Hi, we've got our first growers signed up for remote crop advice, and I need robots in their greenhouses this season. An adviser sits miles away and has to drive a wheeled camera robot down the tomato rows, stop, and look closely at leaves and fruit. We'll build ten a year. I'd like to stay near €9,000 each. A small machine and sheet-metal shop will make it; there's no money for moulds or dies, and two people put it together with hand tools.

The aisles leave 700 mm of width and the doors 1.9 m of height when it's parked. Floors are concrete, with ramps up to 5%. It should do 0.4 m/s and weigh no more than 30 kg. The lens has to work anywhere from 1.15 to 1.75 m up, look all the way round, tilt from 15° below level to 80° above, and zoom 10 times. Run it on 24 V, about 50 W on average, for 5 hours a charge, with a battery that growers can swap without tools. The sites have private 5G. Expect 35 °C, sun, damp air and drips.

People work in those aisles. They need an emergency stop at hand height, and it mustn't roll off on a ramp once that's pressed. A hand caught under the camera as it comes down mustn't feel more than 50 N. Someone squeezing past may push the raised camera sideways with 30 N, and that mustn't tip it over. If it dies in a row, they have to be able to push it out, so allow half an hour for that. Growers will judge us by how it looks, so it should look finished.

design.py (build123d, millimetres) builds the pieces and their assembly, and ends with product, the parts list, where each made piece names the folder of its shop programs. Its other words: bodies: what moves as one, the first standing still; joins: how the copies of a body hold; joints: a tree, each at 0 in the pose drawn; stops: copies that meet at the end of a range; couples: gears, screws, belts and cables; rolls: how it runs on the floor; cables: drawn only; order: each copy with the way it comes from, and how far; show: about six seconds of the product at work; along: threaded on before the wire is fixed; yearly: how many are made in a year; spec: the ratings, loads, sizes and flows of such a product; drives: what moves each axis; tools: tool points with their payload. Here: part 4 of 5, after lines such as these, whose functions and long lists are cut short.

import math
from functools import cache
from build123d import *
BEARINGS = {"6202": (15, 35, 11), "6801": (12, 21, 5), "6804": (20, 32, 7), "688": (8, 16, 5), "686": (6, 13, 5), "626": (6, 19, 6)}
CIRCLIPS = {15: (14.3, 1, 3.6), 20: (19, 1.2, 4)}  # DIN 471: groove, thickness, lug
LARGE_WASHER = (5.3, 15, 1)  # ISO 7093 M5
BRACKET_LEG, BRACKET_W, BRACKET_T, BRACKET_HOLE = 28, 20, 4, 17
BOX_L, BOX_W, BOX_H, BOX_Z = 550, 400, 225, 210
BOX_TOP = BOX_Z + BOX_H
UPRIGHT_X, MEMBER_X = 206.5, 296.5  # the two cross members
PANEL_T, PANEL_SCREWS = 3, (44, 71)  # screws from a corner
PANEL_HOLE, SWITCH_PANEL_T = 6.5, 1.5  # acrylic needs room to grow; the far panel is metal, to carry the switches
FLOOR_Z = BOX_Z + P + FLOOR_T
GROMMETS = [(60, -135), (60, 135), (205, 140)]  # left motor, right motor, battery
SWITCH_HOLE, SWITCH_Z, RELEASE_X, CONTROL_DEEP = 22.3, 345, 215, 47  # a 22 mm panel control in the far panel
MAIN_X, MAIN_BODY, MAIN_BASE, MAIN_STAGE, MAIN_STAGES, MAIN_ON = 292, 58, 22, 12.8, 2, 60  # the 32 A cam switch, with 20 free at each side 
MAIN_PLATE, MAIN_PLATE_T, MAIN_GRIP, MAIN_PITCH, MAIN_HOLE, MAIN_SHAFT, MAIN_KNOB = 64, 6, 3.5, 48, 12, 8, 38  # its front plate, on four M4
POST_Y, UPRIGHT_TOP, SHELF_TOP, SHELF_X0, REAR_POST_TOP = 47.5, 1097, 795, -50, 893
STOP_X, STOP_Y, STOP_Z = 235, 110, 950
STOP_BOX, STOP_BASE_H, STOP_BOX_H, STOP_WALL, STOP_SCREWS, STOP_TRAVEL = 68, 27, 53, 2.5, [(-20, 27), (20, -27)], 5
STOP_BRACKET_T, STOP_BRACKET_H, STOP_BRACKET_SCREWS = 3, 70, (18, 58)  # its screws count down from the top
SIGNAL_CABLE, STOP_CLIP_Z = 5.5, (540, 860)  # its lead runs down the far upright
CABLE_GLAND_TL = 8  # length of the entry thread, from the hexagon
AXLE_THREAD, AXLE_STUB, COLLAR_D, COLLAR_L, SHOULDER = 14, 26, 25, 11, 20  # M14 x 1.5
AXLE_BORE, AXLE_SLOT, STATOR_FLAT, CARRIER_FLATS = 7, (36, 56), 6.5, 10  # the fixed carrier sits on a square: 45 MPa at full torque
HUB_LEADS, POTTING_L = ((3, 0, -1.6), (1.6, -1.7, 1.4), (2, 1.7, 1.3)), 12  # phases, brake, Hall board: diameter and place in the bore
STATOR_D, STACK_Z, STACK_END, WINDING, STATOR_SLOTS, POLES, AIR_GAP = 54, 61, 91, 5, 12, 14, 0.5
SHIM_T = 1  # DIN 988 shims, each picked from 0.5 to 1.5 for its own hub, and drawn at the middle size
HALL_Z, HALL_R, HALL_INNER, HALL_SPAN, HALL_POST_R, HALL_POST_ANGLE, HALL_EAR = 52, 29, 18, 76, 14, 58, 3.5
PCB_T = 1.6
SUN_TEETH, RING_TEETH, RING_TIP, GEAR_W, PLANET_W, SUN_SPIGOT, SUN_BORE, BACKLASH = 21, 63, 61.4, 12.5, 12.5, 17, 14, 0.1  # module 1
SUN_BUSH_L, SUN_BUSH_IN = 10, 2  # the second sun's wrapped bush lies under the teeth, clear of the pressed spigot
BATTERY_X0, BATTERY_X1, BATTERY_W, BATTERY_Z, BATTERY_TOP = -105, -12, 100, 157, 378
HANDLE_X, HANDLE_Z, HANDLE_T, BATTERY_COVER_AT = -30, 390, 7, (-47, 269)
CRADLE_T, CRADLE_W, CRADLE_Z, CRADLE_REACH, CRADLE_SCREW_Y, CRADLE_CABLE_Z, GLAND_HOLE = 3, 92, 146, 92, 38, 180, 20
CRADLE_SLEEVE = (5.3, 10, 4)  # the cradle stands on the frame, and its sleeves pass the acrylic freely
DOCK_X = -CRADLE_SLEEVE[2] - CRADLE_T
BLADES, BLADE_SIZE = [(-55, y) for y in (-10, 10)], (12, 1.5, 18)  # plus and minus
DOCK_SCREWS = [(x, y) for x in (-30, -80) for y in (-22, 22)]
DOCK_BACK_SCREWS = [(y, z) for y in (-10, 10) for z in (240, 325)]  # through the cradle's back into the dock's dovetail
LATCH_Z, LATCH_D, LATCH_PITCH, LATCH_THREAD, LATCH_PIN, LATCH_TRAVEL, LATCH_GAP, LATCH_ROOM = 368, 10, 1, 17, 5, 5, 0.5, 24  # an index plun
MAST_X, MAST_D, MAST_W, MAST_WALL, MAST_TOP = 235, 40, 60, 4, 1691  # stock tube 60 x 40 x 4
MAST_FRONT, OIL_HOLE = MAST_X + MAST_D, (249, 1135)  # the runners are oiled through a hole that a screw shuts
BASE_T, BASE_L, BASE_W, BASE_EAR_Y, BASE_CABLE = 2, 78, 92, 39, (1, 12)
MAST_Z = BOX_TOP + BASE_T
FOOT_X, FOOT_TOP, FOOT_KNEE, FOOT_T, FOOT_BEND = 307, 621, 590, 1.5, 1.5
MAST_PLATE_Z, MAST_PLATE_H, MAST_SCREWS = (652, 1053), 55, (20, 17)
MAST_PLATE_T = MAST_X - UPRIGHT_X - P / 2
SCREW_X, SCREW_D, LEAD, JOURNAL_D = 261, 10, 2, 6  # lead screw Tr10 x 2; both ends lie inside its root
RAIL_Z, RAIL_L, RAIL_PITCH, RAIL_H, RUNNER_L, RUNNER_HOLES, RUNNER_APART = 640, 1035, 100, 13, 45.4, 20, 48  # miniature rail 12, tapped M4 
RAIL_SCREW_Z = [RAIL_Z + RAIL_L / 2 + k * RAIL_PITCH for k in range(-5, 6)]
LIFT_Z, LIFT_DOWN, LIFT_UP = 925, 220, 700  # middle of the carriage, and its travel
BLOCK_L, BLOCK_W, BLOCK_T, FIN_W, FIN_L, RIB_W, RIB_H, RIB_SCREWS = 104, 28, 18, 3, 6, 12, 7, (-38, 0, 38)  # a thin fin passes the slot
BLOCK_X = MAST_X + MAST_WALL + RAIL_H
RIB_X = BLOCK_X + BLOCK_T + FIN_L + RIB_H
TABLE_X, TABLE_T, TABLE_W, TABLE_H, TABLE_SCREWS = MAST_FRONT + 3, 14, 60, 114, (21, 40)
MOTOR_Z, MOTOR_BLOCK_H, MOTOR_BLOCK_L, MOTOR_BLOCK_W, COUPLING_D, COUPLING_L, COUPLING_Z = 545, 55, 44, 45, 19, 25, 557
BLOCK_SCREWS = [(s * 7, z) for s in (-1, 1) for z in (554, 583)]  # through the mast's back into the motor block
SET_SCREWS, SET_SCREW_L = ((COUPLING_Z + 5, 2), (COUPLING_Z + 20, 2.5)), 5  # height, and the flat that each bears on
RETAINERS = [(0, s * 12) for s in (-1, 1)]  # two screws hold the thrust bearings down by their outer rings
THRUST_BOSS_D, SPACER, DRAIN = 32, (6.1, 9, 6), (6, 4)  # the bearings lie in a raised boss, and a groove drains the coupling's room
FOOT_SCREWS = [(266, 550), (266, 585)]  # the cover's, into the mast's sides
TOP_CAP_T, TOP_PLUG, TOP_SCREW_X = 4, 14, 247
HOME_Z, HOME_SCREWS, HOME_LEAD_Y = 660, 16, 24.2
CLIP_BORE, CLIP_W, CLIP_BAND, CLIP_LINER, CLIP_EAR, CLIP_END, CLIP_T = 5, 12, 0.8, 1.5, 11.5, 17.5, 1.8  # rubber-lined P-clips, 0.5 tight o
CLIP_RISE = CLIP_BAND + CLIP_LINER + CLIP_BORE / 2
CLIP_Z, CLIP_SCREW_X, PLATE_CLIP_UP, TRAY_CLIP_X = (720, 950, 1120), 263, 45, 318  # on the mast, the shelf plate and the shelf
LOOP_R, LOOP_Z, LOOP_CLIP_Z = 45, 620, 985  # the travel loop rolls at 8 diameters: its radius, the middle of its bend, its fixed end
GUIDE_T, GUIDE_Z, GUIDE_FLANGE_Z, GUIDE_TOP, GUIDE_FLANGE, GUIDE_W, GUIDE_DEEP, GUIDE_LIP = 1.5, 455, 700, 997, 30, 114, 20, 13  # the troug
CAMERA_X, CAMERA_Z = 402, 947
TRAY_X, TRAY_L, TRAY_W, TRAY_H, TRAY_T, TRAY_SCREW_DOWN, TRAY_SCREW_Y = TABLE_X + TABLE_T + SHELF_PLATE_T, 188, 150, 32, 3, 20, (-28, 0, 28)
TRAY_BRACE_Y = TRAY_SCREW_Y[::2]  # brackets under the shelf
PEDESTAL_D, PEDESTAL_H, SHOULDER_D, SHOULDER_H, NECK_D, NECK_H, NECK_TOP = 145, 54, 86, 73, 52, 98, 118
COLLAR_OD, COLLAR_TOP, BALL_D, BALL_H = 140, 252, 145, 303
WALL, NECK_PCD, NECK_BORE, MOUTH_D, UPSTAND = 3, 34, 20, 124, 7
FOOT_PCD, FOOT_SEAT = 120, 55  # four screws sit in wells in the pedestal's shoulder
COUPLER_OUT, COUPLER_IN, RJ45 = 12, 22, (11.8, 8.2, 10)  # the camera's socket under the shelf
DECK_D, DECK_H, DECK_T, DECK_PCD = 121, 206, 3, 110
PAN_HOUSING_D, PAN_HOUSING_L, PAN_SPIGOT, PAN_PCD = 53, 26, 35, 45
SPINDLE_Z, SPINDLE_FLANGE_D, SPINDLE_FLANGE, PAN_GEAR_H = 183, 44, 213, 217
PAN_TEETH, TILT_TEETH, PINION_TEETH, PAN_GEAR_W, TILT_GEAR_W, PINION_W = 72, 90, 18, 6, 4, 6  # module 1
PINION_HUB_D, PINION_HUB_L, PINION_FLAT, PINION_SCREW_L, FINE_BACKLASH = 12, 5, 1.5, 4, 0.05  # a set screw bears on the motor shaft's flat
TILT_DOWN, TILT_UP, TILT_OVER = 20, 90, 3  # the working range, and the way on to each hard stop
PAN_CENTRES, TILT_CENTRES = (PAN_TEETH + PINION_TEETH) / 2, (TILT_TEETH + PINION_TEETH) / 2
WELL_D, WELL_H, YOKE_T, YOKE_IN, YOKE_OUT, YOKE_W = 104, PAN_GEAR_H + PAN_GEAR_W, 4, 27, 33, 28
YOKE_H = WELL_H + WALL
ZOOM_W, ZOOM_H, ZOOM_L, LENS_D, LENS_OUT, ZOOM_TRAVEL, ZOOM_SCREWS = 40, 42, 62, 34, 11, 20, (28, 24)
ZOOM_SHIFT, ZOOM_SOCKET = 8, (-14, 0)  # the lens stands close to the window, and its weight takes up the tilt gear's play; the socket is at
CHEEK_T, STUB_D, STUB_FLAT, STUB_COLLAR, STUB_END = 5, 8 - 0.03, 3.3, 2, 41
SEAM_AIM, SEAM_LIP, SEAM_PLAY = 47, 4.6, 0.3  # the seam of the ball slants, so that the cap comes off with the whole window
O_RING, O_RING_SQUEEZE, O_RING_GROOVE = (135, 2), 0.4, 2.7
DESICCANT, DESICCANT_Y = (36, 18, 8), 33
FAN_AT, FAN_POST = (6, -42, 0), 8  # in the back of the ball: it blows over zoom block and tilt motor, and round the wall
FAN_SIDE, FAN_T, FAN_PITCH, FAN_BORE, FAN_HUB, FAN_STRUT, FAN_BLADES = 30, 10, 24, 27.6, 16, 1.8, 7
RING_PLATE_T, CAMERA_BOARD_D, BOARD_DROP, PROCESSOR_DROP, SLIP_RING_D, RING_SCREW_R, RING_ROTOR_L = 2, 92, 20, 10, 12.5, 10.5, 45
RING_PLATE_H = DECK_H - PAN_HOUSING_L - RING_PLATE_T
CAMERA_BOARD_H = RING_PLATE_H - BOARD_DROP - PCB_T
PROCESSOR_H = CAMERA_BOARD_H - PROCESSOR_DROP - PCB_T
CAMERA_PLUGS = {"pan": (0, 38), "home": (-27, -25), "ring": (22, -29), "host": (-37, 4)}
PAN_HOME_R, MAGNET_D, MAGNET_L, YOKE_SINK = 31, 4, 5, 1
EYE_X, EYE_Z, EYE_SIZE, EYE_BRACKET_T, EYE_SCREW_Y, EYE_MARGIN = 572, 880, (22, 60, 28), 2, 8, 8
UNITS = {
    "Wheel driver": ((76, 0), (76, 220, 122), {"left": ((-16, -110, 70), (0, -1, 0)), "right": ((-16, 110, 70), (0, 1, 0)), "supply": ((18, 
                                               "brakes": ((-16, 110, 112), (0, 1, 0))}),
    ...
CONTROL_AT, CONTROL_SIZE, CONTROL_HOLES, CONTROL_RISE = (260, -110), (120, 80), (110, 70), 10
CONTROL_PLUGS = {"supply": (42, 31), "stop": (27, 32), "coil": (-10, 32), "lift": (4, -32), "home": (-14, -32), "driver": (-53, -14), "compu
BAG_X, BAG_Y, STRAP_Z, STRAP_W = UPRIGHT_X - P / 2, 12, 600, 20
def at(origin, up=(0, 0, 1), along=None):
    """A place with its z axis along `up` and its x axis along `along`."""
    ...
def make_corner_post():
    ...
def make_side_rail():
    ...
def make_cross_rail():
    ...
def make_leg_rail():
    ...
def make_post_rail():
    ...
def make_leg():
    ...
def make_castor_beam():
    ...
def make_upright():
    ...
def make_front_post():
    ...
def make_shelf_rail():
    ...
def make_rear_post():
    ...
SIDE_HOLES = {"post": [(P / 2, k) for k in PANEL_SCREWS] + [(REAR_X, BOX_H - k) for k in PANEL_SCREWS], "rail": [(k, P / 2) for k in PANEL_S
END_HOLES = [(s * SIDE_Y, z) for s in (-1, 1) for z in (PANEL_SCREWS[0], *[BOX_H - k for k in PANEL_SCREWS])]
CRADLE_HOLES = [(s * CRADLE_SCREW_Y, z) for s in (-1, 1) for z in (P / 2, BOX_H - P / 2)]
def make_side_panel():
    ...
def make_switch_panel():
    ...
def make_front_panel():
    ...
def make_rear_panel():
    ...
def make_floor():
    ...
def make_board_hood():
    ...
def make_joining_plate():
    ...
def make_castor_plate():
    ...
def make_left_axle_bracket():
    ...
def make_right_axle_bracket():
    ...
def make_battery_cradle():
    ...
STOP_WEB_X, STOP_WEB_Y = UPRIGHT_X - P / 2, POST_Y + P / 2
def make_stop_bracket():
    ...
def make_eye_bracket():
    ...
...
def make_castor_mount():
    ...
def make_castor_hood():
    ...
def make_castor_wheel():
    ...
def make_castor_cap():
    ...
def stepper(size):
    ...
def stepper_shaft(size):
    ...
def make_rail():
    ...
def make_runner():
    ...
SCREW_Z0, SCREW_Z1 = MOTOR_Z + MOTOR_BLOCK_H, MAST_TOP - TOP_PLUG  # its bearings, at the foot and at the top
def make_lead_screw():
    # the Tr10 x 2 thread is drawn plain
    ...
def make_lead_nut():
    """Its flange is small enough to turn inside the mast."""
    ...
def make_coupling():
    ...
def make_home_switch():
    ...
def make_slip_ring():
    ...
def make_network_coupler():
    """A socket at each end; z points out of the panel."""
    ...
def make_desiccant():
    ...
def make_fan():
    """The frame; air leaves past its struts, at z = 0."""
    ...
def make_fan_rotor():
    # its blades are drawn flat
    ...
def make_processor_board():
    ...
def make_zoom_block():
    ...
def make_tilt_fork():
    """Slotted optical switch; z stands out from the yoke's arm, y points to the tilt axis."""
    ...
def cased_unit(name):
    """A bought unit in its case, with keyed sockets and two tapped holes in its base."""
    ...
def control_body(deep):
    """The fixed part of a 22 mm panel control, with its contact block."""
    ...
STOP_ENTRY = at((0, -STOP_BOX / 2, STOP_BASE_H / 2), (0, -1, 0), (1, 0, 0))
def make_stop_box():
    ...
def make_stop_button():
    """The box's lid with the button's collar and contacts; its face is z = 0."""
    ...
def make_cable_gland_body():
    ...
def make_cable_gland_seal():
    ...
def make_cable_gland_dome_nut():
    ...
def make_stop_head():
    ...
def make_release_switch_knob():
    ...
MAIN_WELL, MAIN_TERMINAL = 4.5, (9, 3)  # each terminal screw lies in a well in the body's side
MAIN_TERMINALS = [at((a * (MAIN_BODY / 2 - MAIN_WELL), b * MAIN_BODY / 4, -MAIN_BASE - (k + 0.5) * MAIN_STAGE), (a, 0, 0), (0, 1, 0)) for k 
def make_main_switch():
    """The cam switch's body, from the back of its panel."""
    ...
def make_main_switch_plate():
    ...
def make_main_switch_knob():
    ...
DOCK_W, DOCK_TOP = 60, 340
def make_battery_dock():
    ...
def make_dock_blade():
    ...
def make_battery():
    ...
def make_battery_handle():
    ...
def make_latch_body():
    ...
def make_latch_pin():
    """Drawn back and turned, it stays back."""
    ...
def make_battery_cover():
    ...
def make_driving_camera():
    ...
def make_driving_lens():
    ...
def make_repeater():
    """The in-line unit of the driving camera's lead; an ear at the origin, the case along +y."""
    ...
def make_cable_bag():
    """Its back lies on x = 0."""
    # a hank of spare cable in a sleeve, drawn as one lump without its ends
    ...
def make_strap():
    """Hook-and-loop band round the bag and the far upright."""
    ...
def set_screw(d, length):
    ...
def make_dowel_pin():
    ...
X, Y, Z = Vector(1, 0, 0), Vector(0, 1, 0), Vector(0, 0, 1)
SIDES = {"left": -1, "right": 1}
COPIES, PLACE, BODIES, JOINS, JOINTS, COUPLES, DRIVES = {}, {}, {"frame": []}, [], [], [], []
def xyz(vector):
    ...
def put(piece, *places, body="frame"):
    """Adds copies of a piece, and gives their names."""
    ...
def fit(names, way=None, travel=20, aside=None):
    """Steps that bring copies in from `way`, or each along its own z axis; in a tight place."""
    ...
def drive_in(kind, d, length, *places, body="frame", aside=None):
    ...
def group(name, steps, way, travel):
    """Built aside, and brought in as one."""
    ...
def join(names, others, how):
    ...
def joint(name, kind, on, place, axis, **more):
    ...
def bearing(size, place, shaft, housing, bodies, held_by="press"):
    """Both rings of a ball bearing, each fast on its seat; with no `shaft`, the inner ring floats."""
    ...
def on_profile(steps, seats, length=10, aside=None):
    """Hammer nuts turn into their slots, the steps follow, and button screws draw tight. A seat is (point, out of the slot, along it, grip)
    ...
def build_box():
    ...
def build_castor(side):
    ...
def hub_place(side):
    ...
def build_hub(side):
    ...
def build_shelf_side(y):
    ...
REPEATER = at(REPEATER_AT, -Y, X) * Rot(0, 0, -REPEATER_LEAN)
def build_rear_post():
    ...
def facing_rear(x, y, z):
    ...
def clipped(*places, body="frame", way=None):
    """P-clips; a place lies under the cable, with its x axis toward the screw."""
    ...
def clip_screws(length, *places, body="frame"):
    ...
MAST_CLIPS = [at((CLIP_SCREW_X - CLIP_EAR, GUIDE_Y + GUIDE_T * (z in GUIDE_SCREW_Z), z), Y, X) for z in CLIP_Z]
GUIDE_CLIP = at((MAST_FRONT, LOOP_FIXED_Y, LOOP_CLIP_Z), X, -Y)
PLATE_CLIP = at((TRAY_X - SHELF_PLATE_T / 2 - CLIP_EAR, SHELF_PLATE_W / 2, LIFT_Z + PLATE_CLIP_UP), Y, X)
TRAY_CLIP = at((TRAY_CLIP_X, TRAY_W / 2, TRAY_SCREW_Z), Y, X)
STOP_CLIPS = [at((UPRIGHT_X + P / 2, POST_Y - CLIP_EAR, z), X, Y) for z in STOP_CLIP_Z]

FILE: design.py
def build_cable_ways():
    """The stop's lead goes into its clips on the upright first; then the guide, with the clip at the loop's fixed end."""
    steps = on_profile(clipped(*STOP_CLIPS, way=Y), [((place * Pos(CLIP_EAR, 0)).position, X, Z, CLIP_T) for place in STOP_CLIPS], 8)
    guide = fit(put("Cable guide", Pos())) + clipped(GUIDE_CLIP, way=Z)
    guide += drive_in("Button", 5, 10, GUIDE_CLIP * at((CLIP_EAR, 0, -GUIDE_T), -Z)) + fit(put("Nut M5", GUIDE_CLIP * Pos(CLIP_EAR, 0, CLIP_T)))
    return steps + group("cable guide", guide, Y, 30) + clipped(*MAST_CLIPS) + clip_screws(8, *MAST_CLIPS)


def build_mast():
    up = lambda z: Pos(SCREW_X, 0, z)
    both_sides = lambda x, half, z: [at((x, s * half, z), Y * s) for s in (-1, 1)]
    length = MAST_TOP - MAST_Z
    steps = fit(put("Mast", up(MAST_Z))) + fit(put("Rail", at((MAST_IN_X, 0, RAIL_Z + RAIL_L / 2), X, Z)), Z, length)
    from_behind = lambda places: drive_in("Countersunk", 4, 10, *[at((MAST_X, y, z), -X) for y, z in places])
    steps += from_behind([(0, z) for z in RAIL_SCREW_Z])
    steps += fit(put("Home switch", at((SCREW_X, MAST_IN_W / 2, HOME_Z), Y, X)), -Z, HOME_Z - MAST_Z + 20) + drive_in("Cap", 3, 8, *[at((SCREW_X, MAST_W / 2, z), Y) for z in HOME_SCREW_Z])

    block, screw_shaft = put("Motor block", up(MOTOR_Z)), put("Lead screw", up(SCREW_Z0), body="lift screw")
    motor, shaft = put("Lift motor", up(MOTOR_Z)), put("Lift motor shaft", up(MOTOR_Z), body="lift screw")
    coupling = put("Coupling", up(COUPLING_Z), body="lift screw")
    drive = fit(block)
    for n in (2, 1):  # rail, runners and all three bearings are stainless, and the bearings have rubber seals
        drive += fit(bearing("626", up(SCREW_Z0 - n * BEARINGS["626"][2]), screw_shaft, block, ("lift screw", "frame")))
    drive += fit(put("Washer M3", *[up(SCREW_Z0) * Pos(*p) for p in RETAINERS])) + drive_in("Button", 3, 6, *[up(SCREW_Z0 + 0.5) * Pos(*p) for p in RETAINERS])
    shoulder = fit(screw_shaft) + fit(put("Slinger", up(SCREW_Z0), body="lift screw"), -Z, 45) + fit(put("Spacer", up(SCREW_Z0), body="lift screw"), -Z, 45)
    drive += group("lead screw", shoulder, Z, 40) + fit(put("Spacer", up(COUPLING_Z + COUPLING_L), body="lift screw"), -Z, 50) + fit(coupling, -Z, 50) + fit(motor + shaft, -Z, 30)
    drive += fit(put("Set screw", *[at((SCREW_X + flat + SET_SCREW_L, 0, z), X) for z, flat in SET_SCREWS], body="lift screw"), travel=25)
    drive += drive_in("Cap", 3, 50, *[up(MOTOR_Z + MOTOR_GRIP) * place for place in GridLocations(NEMA[17][2], NEMA[17][2], 2, 2)])
    steps += group("lift drive", drive, -Z, length) + from_behind(BLOCK_SCREWS)

    # The nut can only push. If the carriage meets a hand on its way down, the nut drops out of the groove and idles with the screw:
    # the hand bears the carriage's 28 N and no more, and can lift it off at any time, with the power on or off.
    nut, nut_block = put("Lead nut", up(LIFT_Z + NUT_SEAT), body="lift"), put("Nut block", up(LIFT_Z), body="lift")
    join(nut_block, nut, "rests")
    carriage = fit(nut_block) + fit(put("Runner", *[at((MAST_IN_X, 0, LIFT_Z + s * RUNNER_APART / 2), X, Z) for s in (-1, 1)], body="lift"), -X)
    carriage += drive_in("Cap", 3, 16, *[facing_rear(BLOCK_X + RUNNER_GRIP, y, LIFT_Z + z) for y, z in RUNNER_SCREWS], body="lift")
    steps += fit(nut, Z, MAST_TOP - LIFT_Z + BLOCK_L) + group("carriage", carriage, Z, MAST_TOP - LIFT_Z + BLOCK_L)
    cap = put("Top cap", up(MAST_TOP))
    # The top bearing is pressed into the cap on the bench, and slips over the greased journal by hand: no force reaches the thrust bearings or the motor.
    steps += group("top cap", fit(cap) + fit(bearing("686", up(SCREW_Z1), [], cap, ("lift screw", "frame")), -Z), Z, 20) + drive_in("Button", 4, 10, *both_sides(TOP_SCREW_X, MAST_W / 2, TOP_SCREW_Z))

    steps += group("mast base", fit(put("Mast base", up(BOX_TOP))) + fit(put("Grommet", up(MAST_Z) * Pos(*BASE_CABLE)), travel=8), -Z, 20) + drive_in("Cap", 4, 6, *[facing_rear(MAST_IN_X + BASE_T, y, z) for y, z in BASE_SCREWS])
    steps += fit(put("Foot cover", up(MAST_Z)), X, FOOT_X - MAST_X) + drive_in("Button", 4, 6, *[place for x, z in FOOT_SCREWS for place in both_sides(x, FOOT_W / 2, z)], at((OIL_HOLE[0], -MAST_W / 2, OIL_HOLE[1]), -Y))
    steps += fit(put("Mast plate", *[facing_rear(MAST_X - MAST_PLATE_T, 0, z) for z in MAST_PLATE_Z]), -X) + drive_in("Cap", 4, 20, *[at((MAST_X - MAST_PLATE_T, y, z), -X) for y, z in MAST_PLATE_SCREWS])
    seats = [((MAST_X - MAST_PLATE_T, s * POST_Y, z + k * MAST_SCREWS[1]), X, Z, BRACKET_T) for z in MAST_PLATE_Z for s in (-1, 1) for k in (-1, 1)]
    steps = on_profile(on_profile(group("mast", steps, (X + Z).normalized(), 40), seats), [((MEMBER_X, s * BASE_EAR_Y, BOX_TOP), Z, Y, BASE_T) for s in (-1, 1)], 8)
    steps += build_cable_ways()

    steps += fit(put("Lift table", facing_rear(TABLE_X, 0, LIFT_Z), body="lift")) + fit(put("Cap screw M4x10", *[facing_rear(RIB_X + TABLE_GRIP, 0, LIFT_Z + z) for z in RIB_SCREWS], body="lift"), travel=25)
    plate = facing_rear(TABLE_X + TABLE_T, 0, LIFT_Z)
    steps += fit(put("Shelf plate", plate, body="lift")) + drive_in("Cap", 5, 16, *[plate * p * Pos(0, 0, PLATE_GRIP) for p in GridLocations(2 * TABLE_SCREWS[0], 2 * TABLE_SCREWS[1], 2, 2)], body="lift")
    shelf = fit(put("Camera shelf", CAMERA, body="lift")) + fit(put("Corner bracket", *[at((TRAY_X + TRAY_T, y, CAMERA_Z - TRAY_T), -Z, X) for y in TRAY_BRACE_Y], body="lift"))
    shelf += drive_in("Button", 5, 12, *[CAMERA * Pos(*p) for p in TRAY_BRACE_SCREWS], body="lift") + fit(put("Nut M5", *[CAMERA * at((*p, -TRAY_T - BRACKET_T), -Z, X) for p in TRAY_BRACE_SCREWS], body="lift"))
    shelf += clipped(TRAY_CLIP, body="lift") + clip_screws(10, TRAY_CLIP, body="lift") + fit(put("Nut M5", TRAY_CLIP * at((CLIP_EAR, 0, -TRAY_T), -Z, X), body="lift"))
    steps += clipped(PLATE_CLIP, body="lift") + clip_screws(10, PLATE_CLIP, body="lift")
    steps += group("shelf", shelf, X, 20) + drive_in("Button", 5, 12, facing_rear(TRAY_X + TRAY_T, 0, TRAY_SCREW_Z), body="lift")
    steps += drive_in("Button", 5, 16, *[facing_rear(TRAY_X + TRAY_T + BRACKET_T, y, TRAY_SCREW_Z) for y in TRAY_BRACE_Y], body="lift")
    steps += fit(put("Network coupler", CAMERA * at((0, 0, -TRAY_T), -Z, X), body="lift"), travel=COUPLER_IN + TRAY_H) + fit(put("Panel nut", CAMERA, body="lift"), travel=COUPLER_IN)

    joint("lift", "slide", "frame", up(LIFT_Z), Z, range=[-LIFT_DOWN, LIFT_UP])
    joint("lift screw", "hinge", "frame", up(SCREW_Z0), Z)
    COUPLES.append({"follows": "lift screw", "drive": "lift", "ratio": -360 / LEAD, "between": screw_shaft + nut, "unit": True})
    DRIVES.append({"joint": "lift", "by": motor + shaft, "rated": 150, "peak": 250, "speed": 20})
    return steps


CAMERA = Pos(CAMERA_X, 0, CAMERA_Z)
BALL = CAMERA * Pos(0, 0, BALL_H)
ZOOM = BALL * Pos(0, ZOOM_SHIFT)
TILT_STOPS = [-TILT_DOWN - TILT_OVER, TILT_UP + TILT_OVER]


def inserts(d, host, places, body="lift"):
    names = put(f"Insert M{d}", *places, body=body)
    join(names, host, "press")  # knurled, and pressed in hot; drawn plain
    return fit(names, travel=INSERT_L[d] + 2)


def small_drive(axis, flange, pinion_rise, on, gear_name, teeth):
    """A NEMA 8 stepper with its pinion; gives the names of motor and shaft, and the steps for the pinion."""
    rotor = f"{axis} pinion"
    motor, shaft = put("Camera motor", flange, body=on), put("Camera motor shaft", flange, body=rotor)
    pinion = put("Pinion", flange * Pos(0, 0, pinion_rise), body=rotor)
    grub = put("Pinion screw", flange * at((0, PINION_FLAT + PINION_SCREW_L, pinion_rise - PINION_HUB_L / 2), Y), body=rotor)
    way, ratio = Plane(flange).z_dir, teeth / PINION_TEETH
    joint(rotor, "hinge", on, flange, way)
    COUPLES.append({"follows": rotor, "drive": axis, "ratio": -ratio, "between": pinion + gear_name})
    DRIVES.append({"joint": axis, "by": motor + shaft, "rated": 0.015 * ratio, "peak": 0.026 * ratio, "speed": 720 / ratio})
    return motor + shaft, fit(pinion, travel=15) + fit(grub, travel=12)


def build_camera():
    up = lambda z: CAMERA * Pos(0, 0, z)
    round_up = lambda pcd, z, way=Z: [CAMERA * at(p, way, X) for p in thirds(pcd, z)]
    feet = lambda z: [up(z) * place for place in PolarLocations(FOOT_PCD / 2, 4, 45)]
    pedestal, housing = put("Pedestal", CAMERA, body="lift"), put("Camera housing", CAMERA, body="lift")
    steps = fit(pedestal) + drive_in("Cap", 4, 65, *feet(FOOT_SEAT), body="lift") + inserts(4, pedestal, round_up(NECK_PCD, NECK_TOP))
    steps += fit(housing) + drive_in("Cap", 4, 10, *round_up(NECK_PCD, NECK_TOP + 4), body="lift") + inserts(3, housing, round_up(DECK_PCD, DECK_H))

    deck, pan_housing = put("Deck", up(DECK_H), body="lift"), put("Pan housing", up(DECK_H), body="lift")
    spindle, pan_gear = put("Pan spindle", CAMERA, body="pan"), put("Pan gear", up(PAN_GEAR_H), body="pan")
    joint("pan", "hinge", "lift", up(DECK_H), Z)
    works = fit(deck) + fit(pan_housing, -Z) + drive_in("Cap", 3, 8, *round_up(PAN_PCD, DECK_H + DECK_T), body="lift")
    upper, lower = [bearing("6804", up(z), spindle, pan_housing, ("pan", "lift")) for z in (DECK_H + DECK_T - BEARINGS["6804"][2], SPINDLE_Z + 3)]
    # The spindle is pressed into the upper bearing while a tube backs its inner ring through the open lower seat.
    # The lower bearing follows, pushed by both rings, with the spindle's flange and the deck on a stepped anvil.
    works += fit(upper, Z) + fit(spindle, travel=30) + fit(lower, -Z)
    circlip_20, ring_rotor = put("Circlip 20", up(SPINDLE_Z + 3 - CIRCLIPS[20][1]), body="pan"), put("Slip ring rotor", up(RING_PLATE_H + 6.1), body="pan")
    join(circlip_20, spindle, "snap")
    join(ring_rotor, spindle, "glue")  # the rotor and its sleeved leads are drawn as one rod
    ring = fit(put("Slip ring plate", up(RING_PLATE_H), body="lift")) + fit(put("Slip ring", up(RING_PLATE_H), body="lift") + ring_rotor, -Z, 40)
    ring += drive_in("Cap", 2, 4, *[up(RING_PLATE_H - 2) * place * Rot(180, 0, 0) for place in PolarLocations(RING_SCREW_R, 2)], body="lift")
    works += fit(circlip_20, -Z) + group("slip ring", ring, -Z, 40) + fit(put("Standoff 20", *round_up(PAN_PCD, RING_PLATE_H, -Z), body="lift"))
    flange = up(DECK_H) * Pos(0, PAN_CENTRES)
    motor, pinion = small_drive("pan", flange, PAN_GEAR_H - 1 - DECK_H, "lift", pan_gear, PAN_TEETH)
    sensor = put("Pan home switch", CAMERA * Pos(*PAN_HOME, PAN_GEAR_H - 20), body="lift")
    join(sensor, deck, "glue")
    works += fit(motor, -Z) + drive_in("Cap", 2, 5, *[flange * p * Pos(0, 0, DECK_T) for p in GridLocations(NEMA[8][2], NEMA[8][2], 2, 2)], body="lift") + pinion + fit(sensor)
    works += fit(put("Camera board", up(CAMERA_BOARD_H), body="lift"), -Z) + fit(put("Standoff 10", *round_up(PAN_PCD, CAMERA_BOARD_H, -Z), body="lift"))
    works += fit(put("Processor board", up(PROCESSOR_H), body="lift"), -Z) + drive_in("Cap", 3, 6, *round_up(PAN_PCD, PROCESSOR_H, -Z), body="lift")
    steps += group("pan drive", works, Z, 120) + drive_in("Cap", 3, 8, *round_up(DECK_PCD, DECK_H + DECK_T), body="lift")

    magnet, bowl = put("Home magnet", CAMERA * Pos(*PAN_HOME, WELL_H - MAGNET_DEEP), body="pan"), put("Ball bowl", BALL, body="pan")
    steps += fit(pan_gear, travel=30) + fit(magnet) + fit(bowl, travel=30) + inserts(3, bowl, [BALL * place * Pos(0, 0, -WALL - 0.1) for place in CAP_SCREWS], "pan")
    desiccant = put("Desiccant", up(YOKE_H) * Pos(0, DESICCANT_Y), body="pan")
    join(desiccant, bowl, "glue")
    fan = put("Fan", BALL * FAN, body="pan") + put("Fan rotor", BALL * FAN, body="fan")
    joint("fan", "hinge", "pan", BALL * FAN, Y)
    steps += fit(desiccant, travel=90) + inserts(3, bowl, [BALL * place for place in FAN_SEATS], "pan") + fit(fan, Y, 50) + drive_in("Cap", 3, 16, *[BALL * place * Pos(0, 0, FAN_T) for place in FAN_SEATS], body="pan")

    opening = Plane(SEAM).z_dir
    arm = lambda s, x, z=0: BALL * at((s * x, 0, z), X * s, Y * s)
    yoke, cradle = put("Yoke", BALL, body="pan"), put("Lens cradle", BALL, body="tilt")
    stubs = put("Tilt stub", arm(1, 0), arm(-1, 0), body="tilt")
    tilt_gear, flag = put("Tilt gear", arm(1, YOKE_OUT + STUB_COLLAR), body="tilt"), put("Tilt flag", arm(-1, YOKE_OUT + STUB_COLLAR), body="tilt")
    join(stubs, cradle, "glue")
    join(tilt_gear, stubs[:1], "press")
    join(flag, stubs[1:], "glue")
    joint("tilt", "hinge", "pan", BALL, X, range=TILT_STOPS)
    flange = BALL * at((YOKE_IN, 0, -TILT_CENTRES), X, Z)
    motor, pinion = small_drive("tilt", flange, YOKE_OUT + 1 - YOKE_IN, "pan", tilt_gear, TILT_TEETH)
    head = fit(yoke) + fit(motor, -X, NEMA[8][8] + 0.5, Y * 40)
    head += drive_in("Cap", 2, 6, *[flange * p * Pos(0, 0, YOKE_OUT - YOKE_IN - 2) for p in GridLocations(NEMA[8][2], NEMA[8][2], 2, 2)], body="pan") + pinion
    for s, stub in zip((1, -1), stubs):
        head += fit(bearing("688", arm(s, YOKE_OUT - BEARINGS["688"][2]), [stub], yoke, ("tilt", "pan"), "glue"))
    head += fit(put("Tilt fork", arm(-1, YOKE_OUT, FORK_Z), body="pan")) + fit(put("Tapping screw", arm(-1, YOKE_OUT + 2, FORK_Z - FORK_EAR), body="pan"))
    steps += group("yoke", head, Z, 90) + drive_in("Cap", 3, 16, *[CAMERA * Pos(x, y, YOKE_H + YOKE_T - YOKE_SINK) for x, y in YOKE_SCREWS], body="pan")

    zoom_at = ZOOM * at((0, ZOOM_L / 2 - 15 - ZOOM_TRAVEL - 8, 0), Y)
    zoom = put("Zoom block", ZOOM, body="tilt") + put("Zoom group", zoom_at, body="zoom")
    joint("zoom", "slide", "tilt", zoom_at, Y, range=[0, ZOOM_TRAVEL])
    DRIVES.append({"joint": "zoom", "by": zoom, "rated": 1, "peak": 2, "speed": 10})
    lens = fit(cradle) + fit(zoom, Z, 40) + drive_in("Cap", 2, 6, *[ZOOM * p * at((0, 0, -ZOOM_H / 2 - WALL), -Z) for p in GridLocations(*ZOOM_SCREWS, 2, 2)], body="tilt")
    steps += group("lens", lens, Z, 60) + fit(stubs, travel=13) + fit(tilt_gear + flag, travel=7, aside=opening * 80)
    e_clip = put("E-clip", arm(1, STUB_GROOVE[0]) * Rot(0, 0, 180), body="tilt")
    join(e_clip, stubs[:1], "snap")
    steps += fit(e_clip, Z, 12)
    # Silicone sealant closes the ball's well round the spindle, and the heads of the cap's screws.
    steps += fit(put("Ball seal", BALL * SEAM * Pos(0, 0, SEAM_LIP / 2), body="pan"), travel=BALL_D / 2)
    cap, window = put("Ball cap", BALL, body="pan"), put("Window", BALL * WINDOW_PLACE, body="pan")
    join(window, cap, "glue")
    steps += group("cap", fit(cap) + fit(window, travel=60), opening, BALL_D / 2) + drive_in("Black countersunk", 3, 8, *[BALL * place for place in CAP_SCREWS], body="pan")
    return group("camera", steps, Z, 30) + fit(put("Nut M4", *[place * Rot(180, 0, 0) for place in feet(-TRAY_T)], body="lift"), travel=TRAY_H + 5)


def build_stop():
    base = Pos(STOP_X, STOP_Y, STOP_Z)
    box = fit(put("Stop bracket", Pos(0, 0, STOP_Z))) + fit(put("Stop box", base)) + drive_in("Cap", 4, 12, *[base * Pos(x, y, STOP_WALL) for x, y in STOP_SCREWS])
    box += fit(put("Nut M4", *[base * at((x, y, -STOP_BRACKET_T), -Z, X) for x, y in STOP_SCREWS]))
    box += fit([name for piece in ("Cable gland", "Cable gland seal", "Cable gland dome nut") for name in put(piece, base * STOP_ENTRY)], travel=CABLE_GLAND_TL + 2)
    lid = base * Pos(0, 0, STOP_BOX_H)
    button = put("Stop button", lid) + put("Stop button head", lid, body="stop button")
    joint("stop button", "slide", "frame", lid, Z, range=[-STOP_TRAVEL, 0], holds_by=button)
    return on_profile(group("stop", box + fit(button, travel=STOP_BASE_H), Y, 30), [((UPRIGHT_X, STOP_WEB_Y, STOP_Z - z), Y, Z, STOP_BRACKET_T) for z in STOP_BRACKET_SCREWS])


def acrylic(piece, place, out, seats):
    """A panel, with a large washer under each screw; a seat is (point, along the slot)."""
    washers = put("Large washer M5", *[at(Vector(p) + out * PANEL_T, out) for p, _ in seats])
    return on_profile(fit(put(piece, place), out, 10) + fit(washers, travel=5), [(p, out, along, PANEL_T + LARGE_WASHER[2]) for p, along in seats])


SWITCH_Y = BOX_W / 2 + SWITCH_PANEL_T

MAIN_FRONT, MAIN_BACK = [at((MAIN_X, y, SWITCH_Z), Y, -X) for y in (SWITCH_Y, BOX_W / 2)]


def side_seats(s):
    return [((x, s * BOX_W / 2, BOX_Z + z), along) for bar_kind, along in (("post", Z), ("rail", X)) for x, z in SIDE_HOLES[bar_kind]]


def build_switch_panel():
    """It goes on with its switches, before the wheel stands in its way."""
    place = at((RELEASE_X, SWITCH_Y, SWITCH_Z), Y, Z)
    release = put("Release switch", place) + put("Release switch knob", place, body="release switch")
    joint("release switch", "hinge", "frame", place, Y, range=[0, 90], holds_by=release)
    steps = fit(put("Switch panel", at((0, SWITCH_Y, BOX_Z), -Y, X))) + fit(release, travel=CONTROL_DEEP + 5) + fit(put("Panel nut", place * at((0, 0, -SWITCH_PANEL_T), -Z, X)), travel=CONTROL_DEEP + 5)
    body, knob = put("Main switch", MAIN_BACK), put("Main switch knob", MAIN_FRONT, body="main switch")
    joint("main switch", "hinge", "frame", MAIN_FRONT, -Y, range=[0, MAIN_ON], holds_by=body + knob)
    steps += fit(body, -Y) + fit(put("Main switch plate", MAIN_FRONT) + knob)
    steps += drive_in("Button", 4, 12, *[MAIN_FRONT * place * Pos(0, 0, MAIN_GRIP) for place in GridLocations(MAIN_PITCH, MAIN_PITCH, 2, 2)])
    return on_profile(group("switch panel", steps, Y, 60), [(p, Y, along, SWITCH_PANEL_T) for p, along in side_seats(1)], 8)


def build_covers():
    steps = acrylic("Side panel", at((0, -BOX_W / 2, BOX_Z), -Y, X), -Y, side_seats(-1))
    for piece, x, s in (("Front panel", 0, -1), ("Rear panel", BOX_L, 1)):
        steps += acrylic(piece, at((x + PANEL_T * (s > 0), 0, BOX_Z), -X, -Y), X * s, [((x, y, BOX_Z + z), Z) for y, z in END_HOLES])

    cradle = fit(put("Battery cradle", Pos())) + fit(put("Battery dock", Pos()) + put("Dock blade", *[Pos(x, y, BATTERY_Z - 6) for x, y in BLADES]), -X) + drive_in("Button", 4, 8, *[at((x, y, CRADLE_Z), -Z) for x, y in DOCK_SCREWS])
    cradle += drive_in("Countersunk", 4, 10, *[facing_rear(DOCK_X + CRADLE_T, y, z) for y, z in DOCK_BACK_SCREWS])
    place = facing_rear(BATTERY_X1 + LATCH_GAP + LATCH_THREAD, 0, LATCH_Z)
    latch = put("Battery latch", place) + put("Battery latch pin", place, body="battery latch")
    joint("battery latch", "slide", "frame", place, X, range=[0, LATCH_TRAVEL], holds_by=latch)
    cradle += group("latch", fit(latch) + fit(put("Latch nut", facing_rear(DOCK_X + CRADLE_T, 0, LATCH_Z)), -X), X, 20)
    # The cradle's screws pass through the front panel, so their nuts go in first.
    seats = [((0, y, BOX_Z + z), -X, Y, -DOCK_X) for y, z in CRADLE_HOLES]
    steps = on_profile(steps + fit(put("Cradle sleeve", *[at(p, -X) for p, *_ in seats]), travel=6) + group("cradle", cradle, -X, 45), seats, 12)
    pack, handle = put("Battery", Pos(), body="battery"), put("Battery handle", Pos(), body="battery handle")
    cover = put("Battery cover", at((BATTERY_COVER_AT[0], -BATTERY_W / 2, BATTERY_COVER_AT[1]), -Y, X), body="battery")
    join(cover, pack, "glue")
    joint("battery", "slide", "frame", Pos(BATTERY_X1, 0, BATTERY_Z), Z, range=[0, DOCK_TOP - BATTERY_Z - 5], comes_out=True, after={"battery latch": LATCH_TRAVEL},
          holds_by=latch[1:] + pack)  # it is free of the dovetail 5 further up
    joint("battery handle", "hinge", "battery", Pos(HANDLE_X, 0, HANDLE_Z), Y, range=[0, 90], holds_by=handle + pack)
    steps += [{**fit(pack + handle + cover, Z, LATCH_Z - BATTERY_Z + 5)[0], "aside": {latch[1]: xyz(X * LATCH_TRAVEL)}}]
    bag, strap = put("Cable bag", Pos(BAG_X, BAG_Y)), put("Strap", Pos(BAG_X, BAG_Y, STRAP_Z))
    join(strap, bag + COPIES["Upright"][:1], "tie")
    return steps + fit(bag, -X) + [{"put": strap, "in_place": "tied"}]


ORDER = build_box() + build_switch_panel()
for side in SIDES:
    ORDER += build_castor(side) + build_hub(side)
ORDER += build_shelf_side(POST_Y) + build_shelf_side(-POST_Y) + build_mast() + build_stop() + build_rear_post() + build_camera() + build_covers()


# ---- Cables where they run inside
def wire(d, *corners, body="frame", finish="black rubber", radius=None):
    """A cable along straight runs, bent at each corner to `radius`, or to a little over three diameters."""
    points = [Vector(c) for c in corners]
    ways = [(b - a).normalized() for a, b in zip(points, points[1:])]
    through = [(points[0], ways[0])]
    for corner, before, after in zip(points[1:], ways, ways[1:]):
        reach = (radius or 3.2 * d) * math.tan(math.radians(before.get_angle(after)) / 2)
        through += [(corner - before * reach, before), (corner + after * reach, after)]
    return {"d": d, "finish": finish, "through": [[body, xyz(p), xyz(way)] for p, way in through + [(points[-1], ways[-1])]]}


def spliced(*runs):
    """One cable from runs on different bodies."""
    return {**runs[0], "through": [point for run in runs for point in run["through"]]}


def socket(unit, name, lead):
    """The floor of a unit's socket, and the point `lead` before it."""
    place, facing = UNITS[unit][2][name]
    point = Vector(*UNITS[unit][0], FLOOR_Z) + place
    return [point, point + Vector(facing) * lead]


def plug(name, *way):
    """From a plug on the control board up under the hood, and down again at the first of `way`: water drips off the low bend."""
    point = Vector(*CONTROL_AT, FLOOR_Z + CONTROL_RISE + PCB_T) + CONTROL_PLUGS[name]
    return [point, (point.X, point.Y, DRIP_HIGH), (*way[0], DRIP_HIGH), *[(x, y, DRIP_LOW) for x, y in way]]


def within(place, *points):
    return [(place * Pos(*p)).position for p in points]


def hub_leads(side, grommet):
    """Phases, brake and Hall sensors: in at the slot, through the axle and up through the floor, side by side. The brake's goes on to the contactor."""
    s, (x, y) = SIDES[side], grommet
    end, before = socket("Wheel driver", side, abs(y) - UNITS["Wheel driver"][1][1] / 2)
    for n, ((d, u, v), (r, z, turn)) in enumerate(zip(HUB_LEADS, ((17, STACK_Z - WINDING + 1, 50.5), (STATOR_FLAT + 6, 42, 42), (HALL_INNER + 1.5, HALL_Z - 2.2, HALL_Z - 2.2)))):
        shift = Vector(-s * u, -s * v, v)
        inside = within(hub_place(side), (u, r, z), (u, v, turn), (u, v, -AXLE_STUB - 20))
        to_driver = [before + shift, end + (shift.X, 0, v)]
        to_contactor = [Vector(x, y, 255) + shift, (x + 12 * s, y, 280), (x + 12 * s, y, 318), (194, y, 318), (194, 30 * s, 335), *socket("Contactor", side, 18)[::-1]]
        yield wire(d, *inside, Vector(x, y, BOX_Z - 10) + shift, *(to_contactor if n == 1 else to_driver))


def main_lead(s, terminal):
    """From the fuse block to the main switch, or back."""
    foot, top = [point + X * 2.2 * s for point in socket("Fuse block", "switch", 53 - 4 * s)]
    end, before = within(MAIN_BACK * terminal, (0, 0, MAIN_TERMINAL[1]), (0, 0, 20))
    return wire(4, foot, top, (before.X, 140, top.Z), before, end)


def in_clip(place, up=0):
    """The middle of the cable in a P-clip, or a point above or below it."""
    return (place * Pos(0, 0, CLIP_RISE)).position + Z * up


def battery_lead(s):
    """Plus or minus, from the dock's gland under the floor to the fuse block."""
    way = [(DOCK_X + 12, 0, CRADLE_CABLE_Z), (120, 0, CRADLE_CABLE_Z), (*GROMMETS[2], CRADLE_CABLE_Z), (*GROMMETS[2], 330), *socket("Fuse block", "battery", 52)[::-1]]
    return wire(4.5, *[Vector(p) + Y * s * 2.3 for p in way])


def camera_plug(name, lead):
    return [(*CAMERA_PLUGS[name], CAMERA_BOARD_H + PCB_T + z) for z in (lead, 0)]


def in_camera(d, body, *points):
    return wire(d, *within(CAMERA, *points), body=body)


WHITE, SWITCH_BACK, RING_TOP = "white plastic", SWITCH_Y - CONTROL_DEEP, RING_PLATE_H + 6.1 + RING_ROTOR_L
RISER, STOP_RUN, LOOP_FIXED, LOOP_MOVING, TRAY_RUN = [tuple(in_clip(place))[:2] for place in (MAST_CLIPS[0], STOP_CLIPS[0], GUIDE_CLIP, PLATE_CLIP, TRAY_CLIP)]
BOW, BOW_TOP = (326, 130), 1160
DRIP_HIGH, DRIP_LOW, STOP_CABLE_Z = FLOOR_Z + 45, FLOOR_Z + 9, STOP_Z + STOP_BASE_H / 2
CABLES = [
    *[lead for side, grommet in zip(SIDES, GROMMETS) for lead in hub_leads(side, grommet)],
    *[battery_lead(s) for s in (-1, 1)],
    *[main_lead(s, terminal) for s, terminal in zip((1, -1), MAIN_TERMINALS)],
    wire(6, *socket("Fuse block", "drive", 22), socket("Contactor", "in", 0)[0]),
    wire(6, *socket("Contactor", "out", 36), (184, 150, 333), *socket("Wheel driver", "supply", 40)[::-1]),
    wire(4, *plug("supply", (302, -53), (302, 10)), *socket("Fuse block", "board", 27)[::-1]),
    wire(4, socket("Fuse block", "converter", 0)[0], *socket("Converter", "in", 37.5)[::-1]),
    wire(3.5, *socket("Fuse block", "injector", 35), *socket("Injector", "supply", 22)[::-1]),
    wire(3.5, *socket("Converter", "computer", 34), (339, 80, 274), (339, 160, 288), *socket("Computer", "supply", 50)[::-1]),
    wire(3.5, *socket("Converter", "router", 40.5), *socket("Router", "supply", 18)[::-1]),
    wire(3.5, socket("Converter", "switch", 0)[0], socket("Network switch", "supply", 0)[0]),
    wire(5, *socket("Router", "lan", 38), socket("Network switch", "router", 0)[0], finish=WHITE),
    wire(5, *socket("Computer", "lan", 40), (185, 150, 400), (400, 168, 400), (468, 155, 420), *socket("Network switch", "computer", 34)[::-1], finish=WHITE),
    wire(5, *socket("Network switch", "injector", 29), *socket("Injector", "lan", 32)[::-1], finish=WHITE),
    wire(3, *socket("Fuse block", "standby", 20), *socket("Standby battery", "charge", 20)[::-1]),
    wire(3, *socket("Standby battery", "out", SWITCH_Z - 4 - FLOOR_Z - UNITS["Standby battery"][1][2]), (RELEASE_X, 141, SWITCH_Z - 4), (RELEASE_X, SWITCH_BACK, SWITCH_Z - 4)),
    wire(4, (RELEASE_X, SWITCH_BACK, SWITCH_Z + 4), (RELEASE_X, 125, SWITCH_Z + 4), *socket("Contactor", "release", 32)[::-1]),
    wire(4, *socket("Wheel driver", "brakes", 20), (195, 130, 349), (205, 0, 349), *socket("Contactor", "driver", 32)[::-1]),
    # The stop's lead bows over the lower mast plate.
    wire(SIGNAL_CABLE, *plug("stop", (287, -42), (287, -6)), (287, -6, 320), (287, STOP_RUN[1], 335), (*STOP_RUN, 335), (*STOP_RUN, 575), (230, STOP_RUN[1], 610), (230, STOP_RUN[1], 695), (*STOP_RUN, 730), (*STOP_RUN, 885),
         (STOP_X, 35, 920), (STOP_X, 35, STOP_CABLE_Z), (STOP_X, STOP_Y - 7.5, STOP_CABLE_Z)),
    wire(3, *plug("coil", (250, -57))[:-1], *socket("Contactor", "coil", 25)[::-1]),
    wire(3.5, *plug("driver", (207, -173), (94, -173)), *socket("Wheel driver", "bus", 63)[::-1]),
    wire(3.5, *plug("computer", (220, -179), (144, -179)), *socket("Computer", "serial", 69)[::-1]),
    wire(4, *plug("lift", (264, -173), (292, -173)), (292, -173, 380), (SCREW_X, 9, 380), (SCREW_X, 9, MOTOR_Z - NEMA[17][1])),
    wire(2.5, *plug("home", (246, -173), (228, -173)), (228, -173, 365), (SCREW_X, 16, 365), (SCREW_X, 16, 455), *[(SCREW_X, HOME_LEAD_Y, z) for z in (480, HOME_Z - 14)]),
    # The driving camera's lead hangs down the rear post through its repeater.
    wire(4, (EYE_X + 8, -8, EYE_Z - EYE_SIZE[2] / 2), (EYE_X + 4, -12, 800), (EYE_X + 10, -18, 740), *within(REPEATER, (14, 110, 10), (14, 89, 10))),
    wire(4, *within(REPEATER, (16, -10, 10), (16, -45, 10)), (517, -20, 490), (517, 40, 400), (517, 168, 262), *socket("Computer", "usb", 58)[::-1]),
    # The camera's cable, a high-flex network cable, climbs the far side of the mast, and bows over from its top clip to the clip in the guide.
    # From there it hangs in a loop 860 long to the clip on the shelf plate; the loop's bend stays in the guide from end to end of the lift.
    spliced(wire(SIGNAL_CABLE, *socket("Injector", "camera", 96), (RISER[0], 42, 390), (RISER[0], 42, 660), (*RISER, 695), (*RISER, 1010), in_clip(MAST_CLIPS[2], -40), in_clip(MAST_CLIPS[2])),
            wire(SIGNAL_CABLE, in_clip(MAST_CLIPS[2], 8), in_clip(MAST_CLIPS[2], BOW_TOP - CLIP_Z[2]), (285, 120, BOW_TOP), (*BOW, 1105), (*BOW, 1050), in_clip(GUIDE_CLIP, 26), in_clip(GUIDE_CLIP), radius=30),
            wire(SIGNAL_CABLE, in_clip(GUIDE_CLIP, -10), (*LOOP_FIXED, LOOP_Z - LOOP_R), (*LOOP_MOVING, LOOP_Z - LOOP_R), (*LOOP_MOVING, LOOP_Z + 5), radius=LOOP_R),
            wire(SIGNAL_CABLE, in_clip(PLATE_CLIP, -10), (*LOOP_MOVING, 1000), (*TRAY_RUN, 1000), (*TRAY_RUN, 840), (355, 35, 822), (CAMERA_X, 0, 855), (CAMERA_X, 0, CAMERA_Z - TRAY_T - COUPLER_OUT + RJ45[2]), body="lift", radius=23)),
    # The pigtail lies in a coil in the pedestal, so that the camera can be lifted and unplugged.
    in_camera(4, "lift", (0, 0, COUPLER_IN - TRAY_T - RJ45[2]), (0, 0, 42), (40, 0, 42), (40, 0, 12), (0, 40, 12), (0, 40, 50), (0, 0, 64), (0, 0, PROCESSOR_H - 9)),
    in_camera(1.5, "lift", (-30, 4, PROCESSOR_H + PCB_T / 2), (-50, 4, 152), (-50, 4, 171), *camera_plug("host", 13)),
    in_camera(2, "lift", *camera_plug("pan", DECK_H - NEMA[8][1] - CAMERA_BOARD_H - PCB_T)),
    in_camera(1.5, "lift", (*PAN_HOME, PAN_GEAR_H - 20), (*PAN_HOME, 185), *camera_plug("home", 12)),
    in_camera(1.5, "lift", (3, -3, RING_PLATE_H - 2), (3, -3, 166), (14, -18, 172), *camera_plug("ring", 14)),
    in_camera(2, "lift", (0, 0, RING_PLATE_H - 2), (0, 0, PROCESSOR_H + PCB_T)),
    in_camera(1.5, "pan", (-1, 1.5, RING_TOP), (-1, 1.5, 235), (-21, 3, 235), (-21, 3, BALL_H - TILT_CENTRES), (YOKE_IN - NEMA[8][1], 3, BALL_H - TILT_CENTRES)),
    in_camera(1.2, "pan", (-1, -1.5, RING_TOP), (-1, -1.5, 234), (-18, -3, 234), (-24, -3, 246), (-39, -3, 246), (-39, -2, BALL_H + FORK_Z - 5)),
    in_camera(1.2, "pan", (1.3, -2, RING_TOP), (1.3, -2, 234.5), (FAN_AT[0], -26, 234.5), (*FAN_AT[:2], 268), (*FAN_AT[:2], BALL_H - FAN_SIDE / 2)),
    # The zoom block's lead swings in a slack loop behind the yoke.
    spliced(in_camera(2, "pan", (1.2, 0, RING_TOP), (1.2, 0, 238), (ZOOM_SOCKET[0], -22, 238), (ZOOM_SOCKET[0], -52, 280)),
            wire(2, *within(ZOOM, *[(ZOOM_SOCKET[0], -ZOOM_L / 2 - lead, ZOOM_SOCKET[1]) for lead in (10, 0)]), body="tilt")),
]


def copies(piece, shape):
    return [PLACE[name] * shape for name in COPIES[piece]]


if __name__ == "__main__":
    assembly = Compound(children=[
        *copies("Corner post", make_corner_post()),  # Corner post
        *copies("Side rail", make_side_rail()),  # Side rail
        *copies("Cross rail", make_cross_rail()),  # Cross rail
        *copies("Leg rail", make_leg_rail()),  # Leg rail
        *copies("Corner bracket", make_corner_bracket()),  # Corner bracket
        *copies("Floor", make_floor()),  # Floor
        *copies("Leg", make_leg()),  # Leg
        *copies("Castor beam", make_castor_beam()),  # Castor beam
        *copies("End cap", make_end_cap()),  # End cap
        *copies("Grommet", make_grommet()),  # Grommet
        *copies("Wheel driver", cased_unit("Wheel driver")),  # Wheel driver
        *copies("Computer", cased_unit("Computer")),  # Computer
        *copies("Contactor", cased_unit("Contactor")),  # Contactor
        *copies("Fuse block", cased_unit("Fuse block")),  # Fuse block
        *copies("Standby battery", cased_unit("Standby battery")),  # Standby battery
        *copies("Router", cased_unit("Router")),  # Router
        *copies("Converter", cased_unit("Converter")),  # Converter
        *copies("Network switch", cased_unit("Network switch")),  # Network switch
        *copies("Injector", cased_unit("Injector")),  # Injector
        *copies("Control board", make_control_board()),  # Control board
        *copies("Board hood", make_board_hood()),  # Board hood
        *copies("Post rail", make_post_rail()),  # Post rail
        *copies("Rear post", make_rear_post()),  # Rear post
        *copies("Castor mount", make_castor_mount()),  # Castor mount
        *copies("Castor hood", make_castor_hood()),  # Castor hood
        *copies("Castor wheel", make_castor_wheel()),  # Castor wheel
        *copies("Castor cap", make_castor_cap()),  # Castor cap
        *copies("Castor plate", make_castor_plate()),  # Castor plate
        *copies("Lock nut M5", lock_nut(5, 8, 4.7, 6.2)),  # Lock nut M5
        *copies("Axle", make_axle()),  # Axle
        *copies("Side cover", make_side_cover()),  # Side cover
        *copies("Shaft seal", make_shaft_seal()),  # Shaft seal
        *copies("Bore circlip 35", make_bore_circlip()),  # Bore circlip 35
        *copies("Brake coil", make_brake_coil()),  # Brake coil
        *copies("Brake armature", make_brake_armature()),  # Brake armature
        *copies("Brake disc", make_brake_disc()),  # Brake disc
        *copies("Stator", make_stator()),  # Stator
        *copies("Windings", make_windings()),  # Windings
        *copies("Hall board", make_hall_board()),  # Hall board
        *copies("Circlip 15", circlip(15)),  # Circlip 15
        *copies("Rotor disc", make_rotor_disc()),  # Rotor disc
        *copies("Rotor can", make_rotor_can()),  # Rotor can
        *copies("Magnets", make_magnets()),  # Magnets
        *copies("Sun gear", make_sun_gear()),  # Sun gear
        *copies("Motor shell", make_motor_shell()),  # Motor shell
        *copies("Planet carrier", make_planet_carrier()),  # Planet carrier
        *copies("Sun bush", sleeve(12.05, SUN_BORE, SUN_BUSH_L)),  # Sun bush
        *copies("Fixed carrier", make_fixed_carrier()),  # Fixed carrier
        *copies("Planet pin", make_dowel_pin()),  # Planet pin
        *copies("Large washer M5", sleeve(*LARGE_WASHER)),  # Large washer M5
        *copies("Planet gear", make_planet_gear()),  # Planet gear
        *copies("Shim", sleeve(12.1, 18, SHIM_T)),  # Shim
        *copies("Stator shim", sleeve(15.1, 21, SHIM_T)),  # Stator shim
        *copies("Wheel", make_wheel()),  # Wheel
        *copies("Tyre", make_tyre()),  # Tyre
        *copies("Gear housing", make_gear_housing()),  # Gear housing
        *copies("Ring gear", make_ring_gear()),  # Ring gear
        *copies("Hub cap", make_hub_cap()),  # Hub cap
        *copies("Axle washer", sleeve(15, 28, 2.5)),  # Axle washer
        *copies("Axle nut", lock_nut(AXLE_THREAD, 21, 12.8, 17)),  # Axle nut
        *copies("Potting", make_potting()),  # Potting
        *copies("Left axle bracket", make_left_axle_bracket()),  # Left axle bracket
        *copies("Right axle bracket", make_right_axle_bracket()),  # Right axle bracket
        *copies("Upright", make_upright()),  # Upright
        *copies("Shelf rail", make_shelf_rail()),  # Shelf rail
        *copies("Front post", make_front_post()),  # Front post
        *copies("Joining plate", make_joining_plate()),  # Joining plate
        *copies("Mast", make_mast()),  # Mast
        *copies("Rail", make_rail()),  # Rail
        *copies("Home switch", make_home_switch()),  # Home switch
        *copies("Motor block", make_motor_block()),  # Motor block
        *copies("Lead screw", make_lead_screw()),  # Lead screw
        *copies("Lift motor", stepper(17)),  # Lift motor
        *copies("Lift motor shaft", stepper_shaft(17)),  # Lift motor shaft
        *copies("Coupling", make_coupling()),  # Coupling
        *copies("Washer M3", sleeve(3.2, 7, 0.5)),  # Washer M3
        *copies("Slinger", make_slinger()),  # Slinger
        *copies("Spacer", sleeve(*SPACER)),  # Spacer
        *copies("Set screw", set_screw(4, SET_SCREW_L)),  # Set screw
        *copies("Pinion screw", set_screw(3, PINION_SCREW_L)),  # Pinion screw
        *copies("Lead nut", make_lead_nut()),  # Lead nut
        *copies("Nut block", make_nut_block()),  # Nut block
        *copies("Runner", make_runner()),  # Runner
        *copies("Top cap", make_top_cap()),  # Top cap
        *copies("Mast base", make_mast_base()),  # Mast base
        *copies("Foot cover", make_foot_cover()),  # Foot cover
        *copies("Mast plate", make_mast_plate()),  # Mast plate
        *copies("Cable clip", make_cable_clip()),  # Cable clip
        *copies("Cable clip liner", make_cable_clip_liner()),  # Cable clip liner
        *copies("Cable guide", make_cable_guide()),  # Cable guide
        *copies("Lift table", make_lift_table()),  # Lift table
        *copies("Shelf plate", make_shelf_plate()),  # Shelf plate
        *copies("Camera shelf", make_camera_shelf()),  # Camera shelf
        *copies("Network coupler", make_network_coupler()),  # Network coupler
        *copies("Eye bracket", make_eye_bracket()),  # Eye bracket
        *copies("Driving camera", make_driving_camera()),  # Driving camera
        *copies("Driving lens", make_driving_lens()),  # Driving lens
        *copies("Repeater", make_repeater()),  # Repeater
        *copies("Pedestal", make_pedestal()),  # Pedestal
        *copies("Camera housing", make_camera_housing()),  # Camera housing
        *copies("Deck", make_deck()),  # Deck
        *copies("Pan housing", make_pan_housing()),  # Pan housing
        *copies("Pan spindle", make_pan_spindle()),  # Pan spindle
        *copies("Pan gear", make_pan_gear()),  # Pan gear
        *copies("Circlip 20", circlip(20)),  # Circlip 20
        *copies("Slip ring rotor", sleeve(0, RING_ROTOR_D, RING_ROTOR_L)),  # Slip ring rotor
        *copies("Slip ring plate", make_slip_ring_plate()),  # Slip ring plate
        *copies("Slip ring", make_slip_ring()),  # Slip ring
        *copies("Camera motor", stepper(8)),  # Camera motor
        *copies("Camera motor shaft", stepper_shaft(8)),  # Camera motor shaft
        *copies("Pinion", make_pinion()),  # Pinion
        *copies("Pan home switch", sleeve(0, 4.9, 18)),  # Pan home switch
        *copies("Camera board", make_camera_board()),  # Camera board
        *copies("Processor board", make_processor_board()),  # Processor board
        *copies("Home magnet", sleeve(0, MAGNET_D, MAGNET_L)),  # Home magnet
        *copies("Ball bowl", make_ball_bowl()),  # Ball bowl
        *copies("Desiccant", make_desiccant()),  # Desiccant
        *copies("Fan", make_fan()),  # Fan
        *copies("Fan rotor", make_fan_rotor()),  # Fan rotor
        *copies("Ball seal", Torus(sum(O_RING) / 2, O_RING[1] / 2)),  # Ball seal
        *copies("Yoke", make_yoke()),  # Yoke
        *copies("Lens cradle", make_lens_cradle()),  # Lens cradle
        *copies("Tilt stub", make_tilt_stub()),  # Tilt stub
        *copies("Tilt gear", make_tilt_gear()),  # Tilt gear
        *copies("Tilt flag", make_tilt_flag()),  # Tilt flag
        *copies("Tilt fork", make_tilt_fork()),  # Tilt fork
        *copies("Zoom block", make_zoom_block()),  # Zoom block
        *copies("Zoom group", sleeve(0, 24, 8)),  # Zoom group
        *copies("E-clip", make_e_clip()),  # E-clip
        *copies("Ball cap", make_ball_cap()),  # Ball cap
        *copies("Window", make_window()),  # Window
        *copies("Side panel", make_side_panel()),  # Side panel
        *copies("Switch panel", make_switch_panel()),  # Switch panel
        *copies("Front panel", make_front_panel()),  # Front panel
        *copies("Rear panel", make_rear_panel()),  # Rear panel
        *copies("Stop bracket", make_stop_bracket()),  # Stop bracket
        *copies("Stop box", make_stop_box()),  # Stop box
        *copies("Cable gland", make_cable_gland_body()),  # Cable gland
        *copies("Cable gland seal", make_cable_gland_seal()),  # Cable gland seal
        *copies("Cable gland dome nut", make_cable_gland_dome_nut()),  # Cable gland dome nut
        *copies("Stop button", make_stop_button()),  # Stop button
        *copies("Stop button head", make_stop_head()),  # Stop button head
        *copies("Panel nut", sleeve(22, 29, 6)),  # Panel nut
        *copies("Main switch", make_main_switch()),  # Main switch
        *copies("Main switch plate", make_main_switch_plate()),  # Main switch plate
        *copies("Main switch knob", make_main_switch_knob()),  # Main switch knob
        *copies("Release switch", control_body(CONTROL_DEEP)),  # Release switch
        *copies("Release switch knob", make_release_switch_knob()),  # Release switch knob
        *copies("Cradle sleeve", sleeve(*CRADLE_SLEEVE)),  # Cradle sleeve
        *copies("Battery latch", make_latch_body()),  # Battery latch
        *copies("Battery latch pin", make_latch_pin()),  # Battery latch pin
        *copies("Latch nut", hex_nut(LATCH_D, 16, 5)),  # Latch nut
        *copies("Battery cradle", make_battery_cradle()),  # Battery cradle
        *copies("Battery dock", make_battery_dock()),  # Battery dock
        *copies("Dock blade", make_dock_blade()),  # Dock blade
        *copies("Battery", make_battery()),  # Battery
        *copies("Battery handle", make_battery_handle()),  # Battery handle
        *copies("Battery cover", make_battery_cover()),  # Battery cover
        *copies("Cable bag", make_cable_bag()),  # Cable bag
        *copies("Strap", make_strap()),  # Strap
        *copies("Bearing 6202 inner", inner_ring("6202")),  # Bearing 6202 inner
        *copies("Bearing 6202 outer", outer_ring("6202")),  # Bearing 6202 outer
        *copies("Bearing 6801 inner", inner_ring("6801")),  # Bearing 6801 inner
        *copies("Bearing 6801 outer", outer_ring("6801")),  # Bearing 6801 outer
        *copies("Bearing 6804 inner", inner_ring("6804")),  # Bearing 6804 inner
        *copies("Bearing 6804 outer", outer_ring("6804")),  # Bearing 6804 outer
        *copies("Bearing 626 inner", inner_ring("626")),  # Bearing 626 inner
        *copies("Bearing 626 outer", outer_ring("626")),  # Bearing 626 outer
        *copies("Bearing 686 inner", inner_ring("686")),  # Bearing 686 inner
        *copies("Bearing 686 outer", outer_ring("686")),  # Bearing 686 outer
        *copies("Bearing 688 inner", inner_ring("688")),  # Bearing 688 inner
        *copies("Bearing 688 outer", outer_ring("688")),  # Bearing 688 outer
        *copies("Black cap screw M4x12", screw("ISO4762", 4, 12)),  # Black cap screw M4x12
        *copies("Black cap screw M4x65", screw("ISO4762", 4, 65)),  # Black cap screw M4x65

        *copies("Black countersunk screw M3x8", screw("ISO10642", 3, 8)),  # Black countersunk screw M3x8
